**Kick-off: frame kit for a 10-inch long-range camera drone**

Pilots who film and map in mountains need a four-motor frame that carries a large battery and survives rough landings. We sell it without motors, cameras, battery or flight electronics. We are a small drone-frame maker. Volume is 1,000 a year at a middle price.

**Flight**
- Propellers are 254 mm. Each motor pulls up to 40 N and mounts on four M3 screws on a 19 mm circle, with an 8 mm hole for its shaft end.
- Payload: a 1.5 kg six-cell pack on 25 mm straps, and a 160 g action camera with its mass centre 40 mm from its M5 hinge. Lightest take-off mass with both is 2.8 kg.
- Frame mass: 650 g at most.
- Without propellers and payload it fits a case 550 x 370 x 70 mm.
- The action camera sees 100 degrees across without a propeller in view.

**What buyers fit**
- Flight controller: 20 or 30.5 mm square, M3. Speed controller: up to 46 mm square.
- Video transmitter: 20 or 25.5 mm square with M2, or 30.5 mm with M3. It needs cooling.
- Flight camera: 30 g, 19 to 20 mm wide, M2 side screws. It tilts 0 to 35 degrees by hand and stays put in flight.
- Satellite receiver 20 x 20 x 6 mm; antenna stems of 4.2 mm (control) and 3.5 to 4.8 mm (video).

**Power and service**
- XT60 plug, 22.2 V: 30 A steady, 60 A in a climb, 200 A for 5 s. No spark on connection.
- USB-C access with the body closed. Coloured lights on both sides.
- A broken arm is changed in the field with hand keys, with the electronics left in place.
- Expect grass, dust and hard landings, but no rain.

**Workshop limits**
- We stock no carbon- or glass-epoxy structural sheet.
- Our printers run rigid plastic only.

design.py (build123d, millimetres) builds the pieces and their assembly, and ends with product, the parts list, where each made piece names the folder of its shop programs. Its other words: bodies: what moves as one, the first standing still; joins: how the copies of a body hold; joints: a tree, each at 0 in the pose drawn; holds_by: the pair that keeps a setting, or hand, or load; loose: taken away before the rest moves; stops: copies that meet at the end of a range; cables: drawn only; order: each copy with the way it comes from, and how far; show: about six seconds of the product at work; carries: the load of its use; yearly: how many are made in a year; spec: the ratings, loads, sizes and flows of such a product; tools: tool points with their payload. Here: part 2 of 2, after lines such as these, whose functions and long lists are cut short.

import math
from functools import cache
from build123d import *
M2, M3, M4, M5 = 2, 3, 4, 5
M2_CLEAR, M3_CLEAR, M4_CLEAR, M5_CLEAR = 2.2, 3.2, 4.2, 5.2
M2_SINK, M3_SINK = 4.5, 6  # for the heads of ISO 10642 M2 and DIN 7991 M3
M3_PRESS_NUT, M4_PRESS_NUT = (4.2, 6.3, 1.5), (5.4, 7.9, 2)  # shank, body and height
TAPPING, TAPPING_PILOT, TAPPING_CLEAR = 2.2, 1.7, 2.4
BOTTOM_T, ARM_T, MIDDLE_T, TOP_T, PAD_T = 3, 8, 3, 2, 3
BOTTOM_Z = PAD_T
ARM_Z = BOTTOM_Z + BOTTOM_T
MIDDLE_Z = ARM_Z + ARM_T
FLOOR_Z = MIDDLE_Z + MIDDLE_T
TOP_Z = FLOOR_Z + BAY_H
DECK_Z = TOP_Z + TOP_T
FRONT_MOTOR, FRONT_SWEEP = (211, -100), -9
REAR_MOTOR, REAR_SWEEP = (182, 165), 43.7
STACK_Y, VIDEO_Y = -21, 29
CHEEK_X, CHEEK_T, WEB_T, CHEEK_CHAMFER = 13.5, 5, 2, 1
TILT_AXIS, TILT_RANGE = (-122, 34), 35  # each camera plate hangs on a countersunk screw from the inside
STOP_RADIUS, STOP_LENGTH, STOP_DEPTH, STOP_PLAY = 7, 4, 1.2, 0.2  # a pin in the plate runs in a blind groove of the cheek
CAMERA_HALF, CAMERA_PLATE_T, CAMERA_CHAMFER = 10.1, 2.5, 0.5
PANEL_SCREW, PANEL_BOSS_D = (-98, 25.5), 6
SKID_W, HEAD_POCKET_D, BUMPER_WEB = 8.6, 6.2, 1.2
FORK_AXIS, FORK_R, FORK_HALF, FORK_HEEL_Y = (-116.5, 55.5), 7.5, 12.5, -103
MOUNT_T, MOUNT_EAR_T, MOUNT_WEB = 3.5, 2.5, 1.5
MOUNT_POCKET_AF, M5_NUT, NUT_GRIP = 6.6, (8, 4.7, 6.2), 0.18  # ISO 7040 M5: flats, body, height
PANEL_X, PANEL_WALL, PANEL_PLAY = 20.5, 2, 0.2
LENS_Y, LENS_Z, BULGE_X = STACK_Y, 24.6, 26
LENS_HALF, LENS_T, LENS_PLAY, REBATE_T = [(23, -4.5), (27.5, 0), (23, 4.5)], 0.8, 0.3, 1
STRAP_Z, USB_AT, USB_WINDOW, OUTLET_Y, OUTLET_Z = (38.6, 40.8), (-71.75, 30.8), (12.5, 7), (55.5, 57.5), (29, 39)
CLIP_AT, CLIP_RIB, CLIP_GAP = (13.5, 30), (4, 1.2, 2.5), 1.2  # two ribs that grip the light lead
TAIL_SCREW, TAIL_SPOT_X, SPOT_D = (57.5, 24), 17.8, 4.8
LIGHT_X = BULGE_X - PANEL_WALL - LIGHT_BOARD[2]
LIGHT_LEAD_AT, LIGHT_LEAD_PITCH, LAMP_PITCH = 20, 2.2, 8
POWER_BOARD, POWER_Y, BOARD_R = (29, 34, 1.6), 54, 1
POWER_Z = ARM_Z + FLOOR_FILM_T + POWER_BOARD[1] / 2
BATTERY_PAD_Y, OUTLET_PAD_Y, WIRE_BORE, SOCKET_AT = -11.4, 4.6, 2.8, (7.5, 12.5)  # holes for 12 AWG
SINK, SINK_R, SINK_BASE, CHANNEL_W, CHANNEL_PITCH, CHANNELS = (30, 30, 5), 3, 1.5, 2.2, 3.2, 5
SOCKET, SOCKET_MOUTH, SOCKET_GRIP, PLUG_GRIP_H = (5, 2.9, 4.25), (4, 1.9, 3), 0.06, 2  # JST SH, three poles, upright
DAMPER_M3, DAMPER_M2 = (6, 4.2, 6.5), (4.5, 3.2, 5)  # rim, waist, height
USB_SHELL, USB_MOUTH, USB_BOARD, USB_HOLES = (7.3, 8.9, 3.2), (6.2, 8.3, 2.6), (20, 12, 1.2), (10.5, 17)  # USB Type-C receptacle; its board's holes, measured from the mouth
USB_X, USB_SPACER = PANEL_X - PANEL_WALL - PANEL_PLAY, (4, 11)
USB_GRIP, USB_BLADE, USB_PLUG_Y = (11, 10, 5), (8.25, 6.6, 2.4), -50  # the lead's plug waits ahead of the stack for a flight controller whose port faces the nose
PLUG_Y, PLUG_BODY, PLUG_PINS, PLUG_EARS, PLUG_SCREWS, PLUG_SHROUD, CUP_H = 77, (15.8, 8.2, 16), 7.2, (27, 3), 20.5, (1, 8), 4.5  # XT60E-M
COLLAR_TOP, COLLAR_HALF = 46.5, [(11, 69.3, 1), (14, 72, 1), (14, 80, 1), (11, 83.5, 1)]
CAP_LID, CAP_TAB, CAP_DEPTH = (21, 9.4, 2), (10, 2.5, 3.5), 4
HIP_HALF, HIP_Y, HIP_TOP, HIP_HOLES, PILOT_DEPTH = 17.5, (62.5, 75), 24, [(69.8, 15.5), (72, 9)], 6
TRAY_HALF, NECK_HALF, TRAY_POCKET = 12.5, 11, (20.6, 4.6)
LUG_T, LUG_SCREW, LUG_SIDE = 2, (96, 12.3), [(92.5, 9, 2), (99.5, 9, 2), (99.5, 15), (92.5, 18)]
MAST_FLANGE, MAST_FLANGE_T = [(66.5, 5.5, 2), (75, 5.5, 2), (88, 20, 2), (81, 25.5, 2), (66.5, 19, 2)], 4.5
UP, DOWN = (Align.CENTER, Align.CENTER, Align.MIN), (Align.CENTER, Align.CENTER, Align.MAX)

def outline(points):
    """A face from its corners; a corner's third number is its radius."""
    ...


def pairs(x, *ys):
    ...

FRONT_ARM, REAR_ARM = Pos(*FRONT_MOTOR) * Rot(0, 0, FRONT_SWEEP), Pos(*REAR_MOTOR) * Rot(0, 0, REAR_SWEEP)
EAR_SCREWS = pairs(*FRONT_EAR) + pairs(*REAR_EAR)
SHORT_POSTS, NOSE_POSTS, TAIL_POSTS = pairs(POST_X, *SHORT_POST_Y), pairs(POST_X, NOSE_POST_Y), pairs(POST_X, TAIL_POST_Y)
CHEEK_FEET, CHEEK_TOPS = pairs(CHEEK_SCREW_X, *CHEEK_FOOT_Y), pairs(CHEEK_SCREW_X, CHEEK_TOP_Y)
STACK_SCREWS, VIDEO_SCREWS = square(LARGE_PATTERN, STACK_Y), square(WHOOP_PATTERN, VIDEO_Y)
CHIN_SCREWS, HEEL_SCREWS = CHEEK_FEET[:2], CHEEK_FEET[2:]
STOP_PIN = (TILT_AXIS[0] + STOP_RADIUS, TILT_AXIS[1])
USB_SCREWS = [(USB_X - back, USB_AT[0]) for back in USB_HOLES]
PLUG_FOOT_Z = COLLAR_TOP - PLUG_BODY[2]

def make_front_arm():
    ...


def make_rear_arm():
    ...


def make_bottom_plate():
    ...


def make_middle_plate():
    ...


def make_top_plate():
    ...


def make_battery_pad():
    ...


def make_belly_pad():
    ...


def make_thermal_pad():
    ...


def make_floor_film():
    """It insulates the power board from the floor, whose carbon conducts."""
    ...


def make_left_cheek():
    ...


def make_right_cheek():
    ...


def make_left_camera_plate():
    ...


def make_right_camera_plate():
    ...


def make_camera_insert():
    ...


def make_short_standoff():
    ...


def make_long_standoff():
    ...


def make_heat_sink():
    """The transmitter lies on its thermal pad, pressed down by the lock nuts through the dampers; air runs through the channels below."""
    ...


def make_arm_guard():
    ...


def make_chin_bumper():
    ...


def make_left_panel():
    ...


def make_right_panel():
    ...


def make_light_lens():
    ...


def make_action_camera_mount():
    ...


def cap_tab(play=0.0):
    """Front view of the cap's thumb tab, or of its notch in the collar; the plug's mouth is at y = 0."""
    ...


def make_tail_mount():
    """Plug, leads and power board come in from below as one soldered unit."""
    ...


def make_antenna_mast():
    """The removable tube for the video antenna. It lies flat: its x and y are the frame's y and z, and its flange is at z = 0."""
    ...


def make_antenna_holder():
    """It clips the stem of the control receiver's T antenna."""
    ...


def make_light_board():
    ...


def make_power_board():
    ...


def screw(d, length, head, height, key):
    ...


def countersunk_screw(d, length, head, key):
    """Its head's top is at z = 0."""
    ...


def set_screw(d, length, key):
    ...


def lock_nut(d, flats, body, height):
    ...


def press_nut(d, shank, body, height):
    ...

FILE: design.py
def damper(d, rim, waist, height):
    with BuildPart() as part:
        Cylinder(rim / 2, height, align=UP)
        with BuildSketch(Plane.XY.offset(height / 2)):
            Circle(rim / 2)
            Circle(waist / 2, mode=Mode.SUBTRACT)
        extrude(amount=0.8, both=True, mode=Mode.SUBTRACT)
        Hole(d / 2)
    return part.part


def xt60_section(inset):
    x, y = PLUG_BODY[0] / 2 - inset, PLUG_BODY[1] / 2 - inset
    return outline([(-x, -y), (x - 2.5, -y), (x, 2.5 - y), (x, y - 2.5), (x - 2.5, y), (-x, y)])


def make_battery_plug():
    """XT60E-M; its mouth is at z = 0."""
    with BuildPart() as part:
        with BuildSketch():
            add(xt60_section(0))
        extrude(amount=-PLUG_BODY[2])
        with BuildSketch(Plane.XY.offset(TOP_Z - COLLAR_TOP)):
            SlotOverall(PLUG_EARS[0], PLUG_BODY[1])
            with GridLocations(PLUG_SCREWS, 0, 2, 1):
                Circle(2.5 / 2, mode=Mode.SUBTRACT)
        extrude(amount=-PLUG_EARS[1])
        with BuildSketch():
            add(xt60_section(PLUG_SHROUD[0]))
        extrude(amount=-PLUG_SHROUD[1], mode=Mode.SUBTRACT)
        with Locations(*[(*p, -1) for p in pairs(PLUG_PINS / 2, 0)]):
            Cylinder(3.5 / 2, PLUG_BODY[2] + CUP_H - 1, align=DOWN)
    return part.part


def make_plug_cap():
    with BuildPart() as part:
        with BuildSketch():
            RectangleRounded(*CAP_LID[:2], 2.5)
        extrude(amount=CAP_LID[2])
        with BuildSketch(Plane.XZ.offset(CAP_LID[1] / 2 - 0.4)):
            add(cap_tab())
        extrude(amount=CAP_TAB[1])
        fillet(part.edges().group_by(Axis.Z)[-1], 0.6)
        with BuildSketch():
            add(xt60_section(PLUG_SHROUD[0] - 0.1))
            with GridLocations(PLUG_PINS, 0, 2, 1):
                Circle(1.9, mode=Mode.SUBTRACT)
        extrude(amount=-CAP_DEPTH)
    return part.part


def make_light_socket():
    with BuildPart() as part:
        Box(*SOCKET, align=UP)
        with Locations((0, 0, SOCKET[2])):
            Box(*SOCKET_MOUTH, align=DOWN, mode=Mode.SUBTRACT)
    return part.part


def make_light_plug():
    with BuildPart() as part:
        with Locations((0, 0, SOCKET[2])):
            Box(SOCKET_MOUTH[0] + SOCKET_GRIP, SOCKET_MOUTH[1] + SOCKET_GRIP, SOCKET_MOUTH[2], align=DOWN)
            Box(*SOCKET[:2], PLUG_GRIP_H, align=UP)
    return part.part


def make_usb_socket():
    """The extension lead's socket on its board; the middle of its mouth is the origin, and it opens toward +x."""
    with BuildPart() as part:
        with BuildSketch(Plane.YZ):
            RectangleRounded(*USB_SHELL[1:], 1.2)
        extrude(amount=-USB_SHELL[0])
        with BuildSketch(Plane.YZ):
            SlotOverall(*USB_MOUTH[1:])
            Rectangle(6.7, 0.7, mode=Mode.SUBTRACT)
        extrude(amount=-USB_MOUTH[0], mode=Mode.SUBTRACT)
        with BuildSketch(Plane.XY.offset(-USB_SHELL[2] / 2)):
            with Locations((-0.5, 0)):
                RectangleRounded(*USB_BOARD[:2], BOARD_R, align=(Align.MAX, Align.CENTER))
            with Locations(*[(-back, 0) for back in USB_HOLES]):
                Circle(M2_CLEAR / 2, mode=Mode.SUBTRACT)
        extrude(amount=-USB_BOARD[2])
    return part.part


def make_usb_plug():
    with BuildPart() as part:
        Box(*USB_GRIP, align=(Align.CENTER, Align.MAX, Align.MIN))
        fillet(part.edges().filter_by(Axis.Y), 1.2)
        with BuildSketch(Plane.XZ):
            with Locations((0, USB_GRIP[2] / 2)):
                SlotOverall(USB_BLADE[0], USB_BLADE[2])
        extrude(amount=-USB_BLADE[1])
    return part.part


def make_usb_spacer():
    with BuildPart() as part:
        Cylinder(USB_SPACER[0] / 2, USB_SPACER[1], align=UP)
        Hole(M2_CLEAR / 2)
    return part.part


if __name__ == "__main__":
    SIDES = (1, -1)
    FLIP = Rot(0, 180, 0)
    SIDEWAYS = Plane.YZ.location

    def facing(side, x, y, z):
        """A place on the left (1) or right (-1) side whose z axis points outward."""
        return Plane((side * x, y, z), x_dir=(0, 1, 0), z_dir=(side, 0, 0)).location

    def arm_places(arm):
        return [Pos(0, 0, ARM_Z) * arm, Pos(0, 0, MIDDLE_Z) * FLIP * arm]

    front_arm, rear_arm, guard = make_front_arm(), make_rear_arm(), make_arm_guard()
    short_post, long_post = make_short_standoff(), make_long_standoff()
    insert, lens, light_board = make_camera_insert(), make_light_lens(), make_light_board()
    socket, plug, spacer = make_light_socket(), make_light_plug(), make_usb_spacer()
    m4x16, m3x22, m3x8, m25x6 = screw(M4, 16, 7.6, 2.2, 2.5), screw(M3, 22, 5.7, 1.65, 2), screw(M3, 8, 5.7, 1.65, 2), screw(2.5, 6, 4.7, 1.4, 1.5)
    m2x20, m2x8, m2x6, stop_pin = countersunk_screw(M2, 20, M2_SINK, 1.3), countersunk_screw(M2, 8, M2_SINK, 1.3), screw(M2, 6, 3.5, 1.3, 1.3), set_screw(M2, STOP_LENGTH, 0.9)
    tapping, long_tapping = screw(TAPPING, 6.5, 4.2, 1.8, 1.5), screw(TAPPING, 9.5, 4.2, 1.8, 1.5)
    m4_nut, m3_nut = press_nut(M4, *M4_PRESS_NUT), press_nut(M3, *M3_PRESS_NUT)
    m3_lock, m2_lock = lock_nut(M3, 5.5, 2.4, 4), lock_nut(M2, 4, 1.6, 2.2)
    m3_damper, m2_damper = damper(M3, *DAMPER_M3), damper(M2, *DAMPER_M2)
    stack_z, video_z = FLOOR_Z + M3_PRESS_NUT[2], FLOOR_Z + SINK[2]
    power_place = Plane((0, POWER_Y, POWER_Z), x_dir=(1, 0, 0), z_dir=(0, -1, 0)).location
    socket_places = [power_place * Pos(*p, POWER_BOARD[2]) for p in pairs(*SOCKET_AT)]
    guard_places = [Pos(s * x, y) * Rot(0, 0, sweep if s > 0 else 180 - sweep) for (x, y), sweep in ((FRONT_MOTOR, FRONT_SWEEP), (REAR_MOTOR, REAR_SWEEP)) for s in SIDES]

    assembly = Compound(children=[
        Pos(0, 0, BOTTOM_Z) * make_bottom_plate(),  # Bottom plate-1
        Pos(0, 0, MIDDLE_Z) * make_middle_plate(),  # Middle plate-1
        Pos(0, 0, TOP_Z) * make_top_plate(),  # Top plate-1
        *[place * front_arm for place in arm_places(FRONT_ARM)],  # Front arm
        *[place * rear_arm for place in arm_places(REAR_ARM)],  # Rear arm
        *[place * guard for place in guard_places],  # Arm guard
        Pos(0, 0, DECK_Z) * make_battery_pad(),  # Battery pad-1
        Location() * make_belly_pad(),  # Belly pad-1
        Pos(0, 0, ARM_Z) * make_floor_film(),  # Floor film-1
        *[Pos(*p, FLOOR_Z) * short_post for p in SHORT_POSTS],  # Short standoff
        *[Pos(*p, ARM_Z) * long_post for p in NOSE_POSTS + TAIL_POSTS],  # Long standoff
        Pos(CHEEK_X, 0, 0) * SIDEWAYS * make_left_cheek(),  # Left cheek-1
        Pos(-CHEEK_X, 0, 0) * SIDEWAYS * make_right_cheek(),  # Right cheek-1
        Pos(CAMERA_HALF, 0, 0) * SIDEWAYS * make_left_camera_plate(),  # Left camera plate-1
        Pos(-CAMERA_HALF, 0, 0) * SIDEWAYS * make_right_camera_plate(),  # Right camera plate-1
        *[facing(s, CAMERA_HALF + CAMERA_PLATE_T, *TILT_AXIS) * insert for s in SIDES],  # Camera insert
        Location() * make_chin_bumper(),  # Chin bumper-1
        Pos(0, 0, DECK_Z) * make_action_camera_mount(),  # Action camera mount-1
        SIDEWAYS * make_left_panel(),  # Left panel-1
        SIDEWAYS * make_right_panel(),  # Right panel-1
        *[facing(s, BULGE_X - REBATE_T, LENS_Y, LENS_Z) * lens for s in SIDES],  # Light lens
        *[facing(s, LIGHT_X, LENS_Y, LENS_Z) * light_board for s in SIDES],  # Light board
        Pos(0, VIDEO_Y, FLOOR_Z) * make_heat_sink(),  # Heat sink-1
        Pos(0, VIDEO_Y, video_z) * make_thermal_pad(),  # Thermal pad-1
        Location() * make_tail_mount(),  # Tail mount-1
        Pos(-HIP_HALF, 0, 0) * SIDEWAYS * make_antenna_mast(),  # Antenna mast-1
        Location() * make_antenna_holder(),  # Antenna holder-1
        power_place * make_power_board(),  # Power board-1
        *[place * socket for place in socket_places],  # Light socket
        *[place * plug for place in socket_places],  # Light plug
        Pos(0, PLUG_Y, COLLAR_TOP) * make_battery_plug(),  # Battery plug-1
        Pos(0, PLUG_Y, COLLAR_TOP) * make_plug_cap(),  # Plug cap-1
        Pos(USB_X, *USB_AT) * make_usb_socket(),  # USB socket-1
        Pos(0, USB_PLUG_Y, FLOOR_Z) * make_usb_plug(),  # USB plug-1
        *[Pos(*p, FLOOR_Z) * spacer for p in USB_SCREWS],  # USB spacer
        *[Pos(*p, MIDDLE_Z) * FLIP * m2x20 for p in USB_SCREWS],  # USB screw
        *[Pos(*p, FLOOR_Z + USB_SPACER[1] + USB_BOARD[2]) * m2_lock for p in USB_SCREWS],  # USB lock nut
        *[Pos(*p, FLOOR_Z) * m4x16 for p in EAR_SCREWS],  # Ear screw
        *[Pos(*p, BOTTOM_Z) * FLIP * m4_nut for p in EAR_SCREWS],  # Ear nut
        *[Pos(*p, BOTTOM_Z) * FLIP * m3x22 for p in SHORT_POSTS],  # Root screw
        *[Pos(*p, BOTTOM_Z) * FLIP * m3x8 for p in NOSE_POSTS + TAIL_POSTS],  # Floor screw
        *[Pos(*p, BOTTOM_Z - BUMPER_WEB) * FLIP * m3x8 for p in CHIN_SCREWS],  # Chin screw
        *[Pos(*p, BOTTOM_Z) * FLIP * m3x8 for p in HEEL_SCREWS],  # Cheek screw
        *[Pos(*p, DECK_Z) * m3x8 for p in SHORT_POSTS + TAIL_POSTS],  # Deck screw
        *[Pos(*p, DECK_Z + MOUNT_WEB) * m3x8 for p in CHEEK_TOPS + NOSE_POSTS],  # Mount screw
        *[Pos(*p, FLOOR_Z) * m3_nut for p in STACK_SCREWS],  # Stack press nut
        *[Pos(*p, MIDDLE_Z) * FLIP * m3x22 for p in STACK_SCREWS],  # Stack screw
        *[Pos(*p, stack_z + k * DAMPER_M3[2]) * m3_damper for k in (0, 1) for p in STACK_SCREWS],  # Stack damper
        *[Pos(*p, stack_z + 2 * DAMPER_M3[2]) * Rot(0, 0, 30) * m3_lock for p in STACK_SCREWS],  # Stack lock nut
        *[Pos(*p, MIDDLE_Z) * FLIP * m2x20 for p in VIDEO_SCREWS],  # Video screw
        *[Pos(*p, video_z) * m2_damper for p in VIDEO_SCREWS],  # Video damper
        *[Pos(*p, video_z + DAMPER_M2[2]) * m2_lock for p in VIDEO_SCREWS],  # Video lock nut
        *[facing(s, CAMERA_HALF, *TILT_AXIS) * FLIP * m2x8 for s in SIDES],  # Tilt screw
        *[facing(s, CHEEK_X + STOP_DEPTH - STOP_PLAY - STOP_LENGTH, *STOP_PIN) * FLIP * stop_pin for s in SIDES],  # Stop pin
        *[facing(s, PANEL_X, *PANEL_SCREW) * m2x6 for s in SIDES],  # Panel screw
        *[facing(s, TAIL_SPOT_X, *TAIL_SCREW) * tapping for s in SIDES],  # Tail screw
        *[facing(s, TRAY_HALF, *LUG_SCREW) * tapping for s in SIDES],  # Holder screw
        *[facing(-1, HIP_HALF + MAST_FLANGE_T, *p) * long_tapping for p in HIP_HOLES],  # Mast screw
        *[Pos(*p, COLLAR_TOP - MOUNT_WEB) * m25x6 for p in pairs(PLUG_SCREWS / 2, PLUG_Y)],  # Plug screw
        facing(1, FORK_HALF - M5_NUT[2], *FORK_AXIS) * lock_nut(M5, *M5_NUT),  # Fork nut-1
    ])


# ---- The product
def made(folder, material, finish):
    return {"folder": folder, "material": material, "finish": finish}


def bought(name, finish="blackened steel", **more):
    return {"bought": name, "finish": finish, **more}


def thread(male, d, pitch, start, end):
    return {"male": male, "d": d, "pitch": pitch, "from": start, "to": end}


def copies(name, *numbers):
    """One number: so many copies; several: those copies."""
    return [f"{name}-{k}" for k in (range(1, numbers[0] + 1) if len(numbers) == 1 else numbers)]


def put(names, way=None, travel=30, **more):
    return {"put": [names] if isinstance(names, str) else names, **({"from": way, "travel": travel} if way else {}), **more}


CARBON, PHENOLIC = "carbon fibre", "phenolic laminate"
PRINTED = "PA12"
ANODISED = "#2c2c31 anodised"
ABOVE, BELOW, LEFT, RIGHT, AHEAD = [0, 0, 1], [0, 0, -1], [1, 0, 0], [-1, 0, 0], [0, -1, 0]
HANDS = [("Left", 1, 1), ("Right", 2, -1)]
LEAD_Z = POWER_Z + BATTERY_PAD_Y
LIGHT_PLUG_Y = POWER_Y - POWER_BOARD[2] - SOCKET[2] - PLUG_GRIP_H

product = {
    "name": "V2 long-range quadcopter frame",
    "yearly": 1000,
    "pieces": {
        "Bottom plate": made("bottom_plate", CARBON, "#3a3a3c plastic"),
        "Middle plate": made("middle_plate", CARBON, "#3a3a3c plastic"),
        "Top plate": made("top_plate", PHENOLIC, "#3a3a3c plastic"),
        "Front arm": made("front_arm", CARBON, "#48484a plastic"),
        "Rear arm": made("rear_arm", CARBON, "#48484a plastic"),
        "Arm guard": made("arm_guard", "TPU", "#28282a plastic"),
        "Battery pad": made("battery_pad", "rubber", "#505050 plastic"),
        "Belly pad": made("belly_pad", "rubber", "#505050 plastic"),
        "Floor film": made("floor_film", "PVC", "black plastic"),
        "Short standoff": made("short_standoff", "aluminium 6061-T6", ANODISED),
        "Long standoff": made("long_standoff", "aluminium 6061-T6", ANODISED),
        "Left cheek": made("left_cheek", "aluminium 6061-T6", ANODISED),
        "Right cheek": made("right_cheek", "aluminium 6061-T6", ANODISED),
        "Left camera plate": made("left_camera_plate", "aluminium 6061-T6", ANODISED),
        "Right camera plate": made("right_camera_plate", "aluminium 6061-T6", ANODISED),
        "Camera insert": made("camera_insert", "silicone", "black rubber"),
        "Chin bumper": made("chin_bumper", "TPU", "#28282a plastic"),
        "Action camera mount": made("action_camera_mount", PRINTED, "#303033 plastic"),
        "Left panel": made("left_panel", "PC-ABS", "#303033 plastic"),
        "Right panel": made("right_panel", "PC-ABS", "#303033 plastic"),
        "Light lens": made("light_lens", "acrylic", "#44444a plastic"),
        "Light board": made("light_board", "FR4", "black plastic"),
        "Heat sink": made("heat_sink", "aluminium 6061-T6", ANODISED),
        "Thermal pad": made("thermal_pad", "silicone", "#9aa3ad plastic"),  # ceramic-filled, 3 W/m K
        "Tail mount": made("tail_mount", PRINTED, "#303033 plastic"),
        "Antenna mast": made("antenna_mast", PRINTED, "#28282a plastic"),
        "Antenna holder": made("antenna_holder", PRINTED, "#303033 plastic"),
        "Power board": made("power_board", "FR4", "black plastic"),
        "Light socket": bought("JST SH 3-pole socket 1 A", "white plastic", material="PA6", grams=0.1),
        "Light plug": bought("JST SH 3-pole keyed plug 1 A", "white plastic", material="PA6", grams=0.1),
        "Battery plug": bought("XT60E-M panel connector 30 A", "#ffcf33 plastic", material="PA6", grams=5.5,
                               threads=[thread(False, 2.5, 0.45, [*p, TOP_Z - COLLAR_TOP], [*p, TOP_Z - COLLAR_TOP - PLUG_EARS[1]]) for p in pairs(PLUG_SCREWS / 2, 0)]),
        "Plug cap": bought("XT60 dust cap", "#ffcf33 plastic", material="silicone", grams=0.8),
        "USB socket": bought("USB-C extension lead, socket end on a board with M2 holes", "black plastic", material="FR4", grams=1.2),
        "USB plug": bought("USB-C extension lead, plug end", "black plastic", material="PVC", grams=1.2),
        "USB spacer": bought("nylon spacer 4 x 2.2 x 11", "black plastic", material="PA6", grams=0.1),
        "USB screw": bought("ISO10642 M2x20"),
        "USB lock nut": bought("ISO10511 M2", "zinc steel"),
        "Ear screw": bought("ISO7380 M4x16"),
        "Ear nut": bought("CLINCH M4", "zinc steel"),  # in laminate its shank is knurled and broaches its own seat
        "Root screw": bought("ISO7380 M3x22"),
        "Floor screw": bought("ISO7380 M3x8"),
        "Chin screw": bought("ISO7380 M3x8"),
        "Cheek screw": bought("ISO7380 M3x8"),
        "Deck screw": bought("ISO7380 M3x8"),
        "Mount screw": bought("ISO7380 M3x8", "stainless steel"),
        "Stack press nut": bought("CLINCH M3", "zinc steel"),  # knurled like the ear nut
        "Stack screw": bought("ISO7380 M3x22"),
        "Stack damper": bought("M3 flight controller grommet", "black rubber", material="silicone", grams=0.15),
        "Stack lock nut": bought("ISO10511 M3", "zinc steel"),
        "Video screw": bought("ISO10642 M2x20"),
        "Video damper": bought("M2 flight controller grommet", "black rubber", material="silicone", grams=0.1),
        "Video lock nut": bought("ISO10511 M2", "zinc steel"),
        "Tilt screw": bought("countersunk socket screw M2x8 with thread lock patch", material="steel C45", grams=0.2, threads=[thread(True, M2, 0.4, [0, 0, (M2 - M2_SINK) / 2], [0, 0, -8])]),
        "Stop pin": bought("ISO4026 M2x4"),
        "Panel screw": bought("button head socket screw M2x6", "stainless steel", material="stainless steel 304", grams=0.2, threads=[thread(True, M2, 0.4, [0, 0, 0], [0, 0, -6])]),
        "Tail screw": bought("TAPPING 2.2x6.5"),
        "Holder screw": bought("TAPPING 2.2x6.5"),
        "Mast screw": bought("TAPPING 2.2x9.5"),
        "Plug screw": bought("ISO7380 M2.5x6"),
        "Fork nut": bought("ISO7040 M5"),
    },
    "bodies": {
        "frame": ["Bottom plate-1"],
        **{f"{hand.lower()} camera plate": [f"{hand} camera plate-1", f"Camera insert-{k}", f"Stop pin-{k}"] for hand, k, s in HANDS},
        "cap": ["Plug cap-1"],
    },
    "joins": [
        *[[nut, "Bottom plate-1", "press"] for nut in copies("Ear nut", 4)],
        *[[nut, "Middle plate-1", "press"] for nut in copies("Stack press nut", 4)],
        *[[g, arm, "press"] for g, arm in zip(copies("Arm guard", 4), copies("Front arm", 2) + copies("Rear arm", 2))],  # stretched on, with its bead over the point
        ["Battery pad-1", "Top plate-1", "glue"], ["Belly pad-1", "Bottom plate-1", "glue"], ["Floor film-1", "Bottom plate-1", "glue"], ["Thermal pad-1", "Heat sink-1", "glue"],  # adhesive backing
        ["USB plug-1", "Middle plate-1", "rests"],
        ["Fork nut-1", "Action camera mount-1", "press"],
        *[[f"Light {part}-{k}", f"{hand} panel-1", "glue"] for hand, k, s in HANDS for part in ("lens", "board")],
        *[[f"Light socket-{k}", "Power board-1", "solder"] for k in (1, 2)],
        *[[f"Light plug-{k}", f"Light socket-{k}", "press"] for k in (1, 2)],
    ],
    # The buyer's camera is screwed tight to both plates and ties them into one axis, and the action camera's own foot and thumb screw make the fork's hinge.
    "joints": [
        *[{"name": f"{hand.lower()} camera tilt", "type": "hinge", "on": "frame", "moves": f"{hand.lower()} camera plate", "at": [s * CHEEK_X, *TILT_AXIS],
           "axis": RIGHT, "range": [0, TILT_RANGE], "holds_by": [f"Camera insert-{k}", f"{hand} cheek-1"]} for hand, k, s in HANDS],
        {"name": "cap", "type": "slide", "on": "frame", "moves": "cap", "at": [0, PLUG_Y, COLLAR_TOP], "axis": ABOVE, "range": [0, 20], "loose": True},
    ],
    "stops": [{"joint": f"{hand.lower()} camera tilt", "at": at, "between": [f"Stop pin-{k}", f"{hand} cheek-1"]} for hand, k, s in HANDS for at in (0, TILT_RANGE)],
    # Battery rail: the buyer's six-cell pack, 22.2 V (25.2 V full), 30 A steady, 60 A in a climb and 200 A for 5 s: XT60 plug, two 12 AWG leads,
    # the power board's anti-spark switch, its pads for the speed controller. As on such aircraft it has no fuse, which would stop the motors in flight.
    # Light rail, behind the switch and on the flight controller's ground: a 1 A fuse, then 5 V, 0.7 A from the power board's converter;
    # one three-core lead (5 V, data, ground) to each light board. The USB-C lead brings the flight controller's port to the left panel's window.
    # The kit has no cells, motors, sensors or stop button: pulling the battery isolates it.
    "cables": [
        *[{"d": 4, "finish": colour, "through": [["frame", [s * PLUG_PINS / 2, PLUG_Y, PLUG_FOOT_Z - CUP_H], BELOW],
                                                 ["frame", [s * PLUG_PINS / 2, PLUG_Y - (PLUG_FOOT_Z - CUP_H - LEAD_Z), LEAD_Z], AHEAD],
                                                 ["frame", [s * PLUG_PINS / 2, POWER_Y, LEAD_Z], AHEAD]]} for s, colour in ((-1, "red rubber"), (1, "black rubber"))],
        *[{"d": 1.4, "finish": "black rubber", "through": [["frame", [s * LIGHT_X, LENS_Y + LIGHT_LEAD_AT, LENS_Z], [-s, 0.6, 0.3]],
                                                           ["frame", [s * 17.6, 7, 28.5], [-s * 0.2, 0.9, 0.4]],
                                                           ["frame", [s * 17.4, *CLIP_AT], [0, 1, 0]],
                                                           ["frame", [s * 17.2, 36, 26], [0, 1, 0]],  # a loop of slack, to lift the panel off
                                                           ["frame", [s * 17.2, 41, 31], ABOVE],
                                                           ["frame", [s * 17, 36, 36], AHEAD],
                                                           ["frame", [s * 17, 22, 36], AHEAD],
                                                           ["frame", [s * 11.5, 16.5, 36], [-s, 0, 0]],
                                                           ["frame", [s * 6, 22, 36], [0, 1, 0]],
                                                           ["frame", [s * SOCKET_AT[0], LIGHT_PLUG_Y, POWER_Z + SOCKET_AT[1]], [0, 1, 0]]]} for s in (1, -1)],
        {"d": 1.8, "finish": "black rubber", "through": [["frame", [USB_X - USB_BOARD[0], USB_AT[0], USB_AT[1] - 1], RIGHT],
                                                         ["frame", [-11, -79, 27], AHEAD],
                                                         ["frame", [-11, -85, 21], [0.2, 0, -1]],
                                                         ["frame", [-7, -76, 19.5], [0.2, 1, 0]],
                                                         ["frame", [0, USB_PLUG_Y - USB_GRIP[1], FLOOR_Z + USB_GRIP[2] / 2], [0, 1, 0]]]},
    ],
    # Threads in metal take threadlocker: M4 at 2 N m, M3 at 1 N m, and 0.3 N m where the head bears on plastic; the tilt screws are set to the plates' 20.2 mm gap.
    "order": [
        put("Bottom plate-1"),
        put(copies("Ear nut", 4), BELOW, 10),
        put("Floor film-1", ABOVE, 10),
        *[put([f"Front arm-{k}", f"Rear arm-{k}"], ABOVE) for k in (1, 2)],
        {"group": "middle deck", "steps": [
            put("Middle plate-1"),
            put(copies("Stack press nut", 4), ABOVE, 10),
            put(copies("Stack screw", 4), BELOW),
            put(copies("Stack damper", 4), ABOVE),
            put(copies("Stack damper", 5, 6, 7, 8), ABOVE),
            put(copies("Stack lock nut", 4), ABOVE, 10),
            put("Heat sink-1", ABOVE),
            put(copies("Video screw", 4), BELOW),
            put("Thermal pad-1", ABOVE),
            put(copies("Video damper", 4), ABOVE),
            put(copies("Video lock nut", 4), ABOVE, 10),
            put(copies("USB screw", 2), BELOW),
            put(copies("USB spacer", 2), ABOVE),
            put(["USB socket-1", "USB plug-1"], ABOVE),
            put(copies("USB lock nut", 2), ABOVE, 10)]},
        put("@middle deck", ABOVE),
        put(copies("Ear screw", 4), ABOVE),
        put(copies("Root screw", 4), BELOW),
        put(copies("Short standoff", 4), ABOVE),
        put(copies("Long standoff", 4), ABOVE, 40),
        put(copies("Floor screw", 4), BELOW, 15),
        put("Chin bumper-1", BELOW, 15),
        *[step for hand, k, s in HANDS for step in (
            {"group": f"{hand.lower()} cage side", "steps": [
                put(f"{hand} cheek-1"),
                put(f"Camera insert-{k}", [-s, 0, 0], 10),
                put(f"{hand} camera plate-1", [-s, 0, 0], 10),
                put([f"Tilt screw-{k}", f"Stop pin-{k}"], [-s, 0, 0], 10)]},
            put(f"@{hand.lower()} cage side", ABOVE, 40))],
        put(copies("Cheek screw", 2) + copies("Chin screw", 2), BELOW, 15),
        {"group": "power unit", "steps": [
            put("Power board-1"),
            put(copies("Light socket", 2), AHEAD, 10)]},  # they are reflowed with the board's other parts
        {"group": "tail", "steps": [
            put("Tail mount-1"),
            put(["Battery plug-1", "@power unit"], BELOW, 45),  # their two leads are soldered and sleeved on the bench first
            put(copies("Plug screw", 2), ABOVE, 10),
            put("Antenna holder-1", BELOW, 15),
            *[put(f"Holder screw-{k}", [s, 0, 0], 10) for hand, k, s in HANDS]]},
        put("@tail", ABOVE, 45),
        put("Top plate-1", ABOVE),
        put(copies("Deck screw", 6), ABOVE, 15),
        put(copies("Light plug", 2), AHEAD, 6),  # each hangs on the lead of its panel, which is held beside the frame

        *[step for hand, k, s in HANDS for step in (
            {"group": f"{hand.lower()} side", "steps": [
                put(f"{hand} panel-1"),
                put(f"Light lens-{k}", [s, 0, 0], 10),
                put(f"Light board-{k}", [-s, 0, 0], 10)]},
            put(f"@{hand.lower()} side", path=[[s * 4.6, 0, 0], [0, 0, 45]]),
            put([f"Panel screw-{k}", f"Tail screw-{k}"], [s, 0, 0], 10))],
        put("Antenna mast-1", RIGHT, 15),
        put(copies("Mast screw", 2), RIGHT, 10),
        put("Action camera mount-1", ABOVE),
        put("Fork nut-1", LEFT, 10),
        put(copies("Mount screw", 4), ABOVE, 25),
        put("Battery pad-1", ABOVE, 15),
        put("Belly pad-1", BELOW, 15),
        put(copies("Arm guard", 4), BELOW, 20),
        put("Plug cap-1", ABOVE, 15),
    ],
    "show": [
        {"move": {"cap": 20}, "seconds": 1},
        {"light": True, "seconds": 1},
        {"move": {"left camera tilt": TILT_RANGE, "right camera tilt": TILT_RANGE}, "seconds": 1.5},
        {"move": {"left camera tilt": 0, "right camera tilt": 0}, "seconds": 1.5},
        {"move": {"cap": 0}, "seconds": 1},
    ],
    "tools": [{"on": "Battery pad-1", "at": [0, STACK_Y, DECK_Z + PAD_T], "payload_kg": 1.5},
              {"on": "Action camera mount-1", "at": [0, *FORK_AXIS], "payload_kg": 0.16}],
    "carries": [{"on": ["Battery pad-1"], "newtons": 85}],  # a 1.5 kg pack at full thrust
    "spec": {"size": [498, 327, None], "grams": 608, "volts": 22.2,
             "loads": [{"on": f"{name}-{k}", "newtons": 40, "way": ABOVE, "at": [s * x, y, MIDDLE_Z]}  # a motor's peak thrust
                       for name, (x, y) in (("Front arm", FRONT_MOTOR), ("Rear arm", REAR_MOTOR)) for hand, k, s in HANDS]},
}
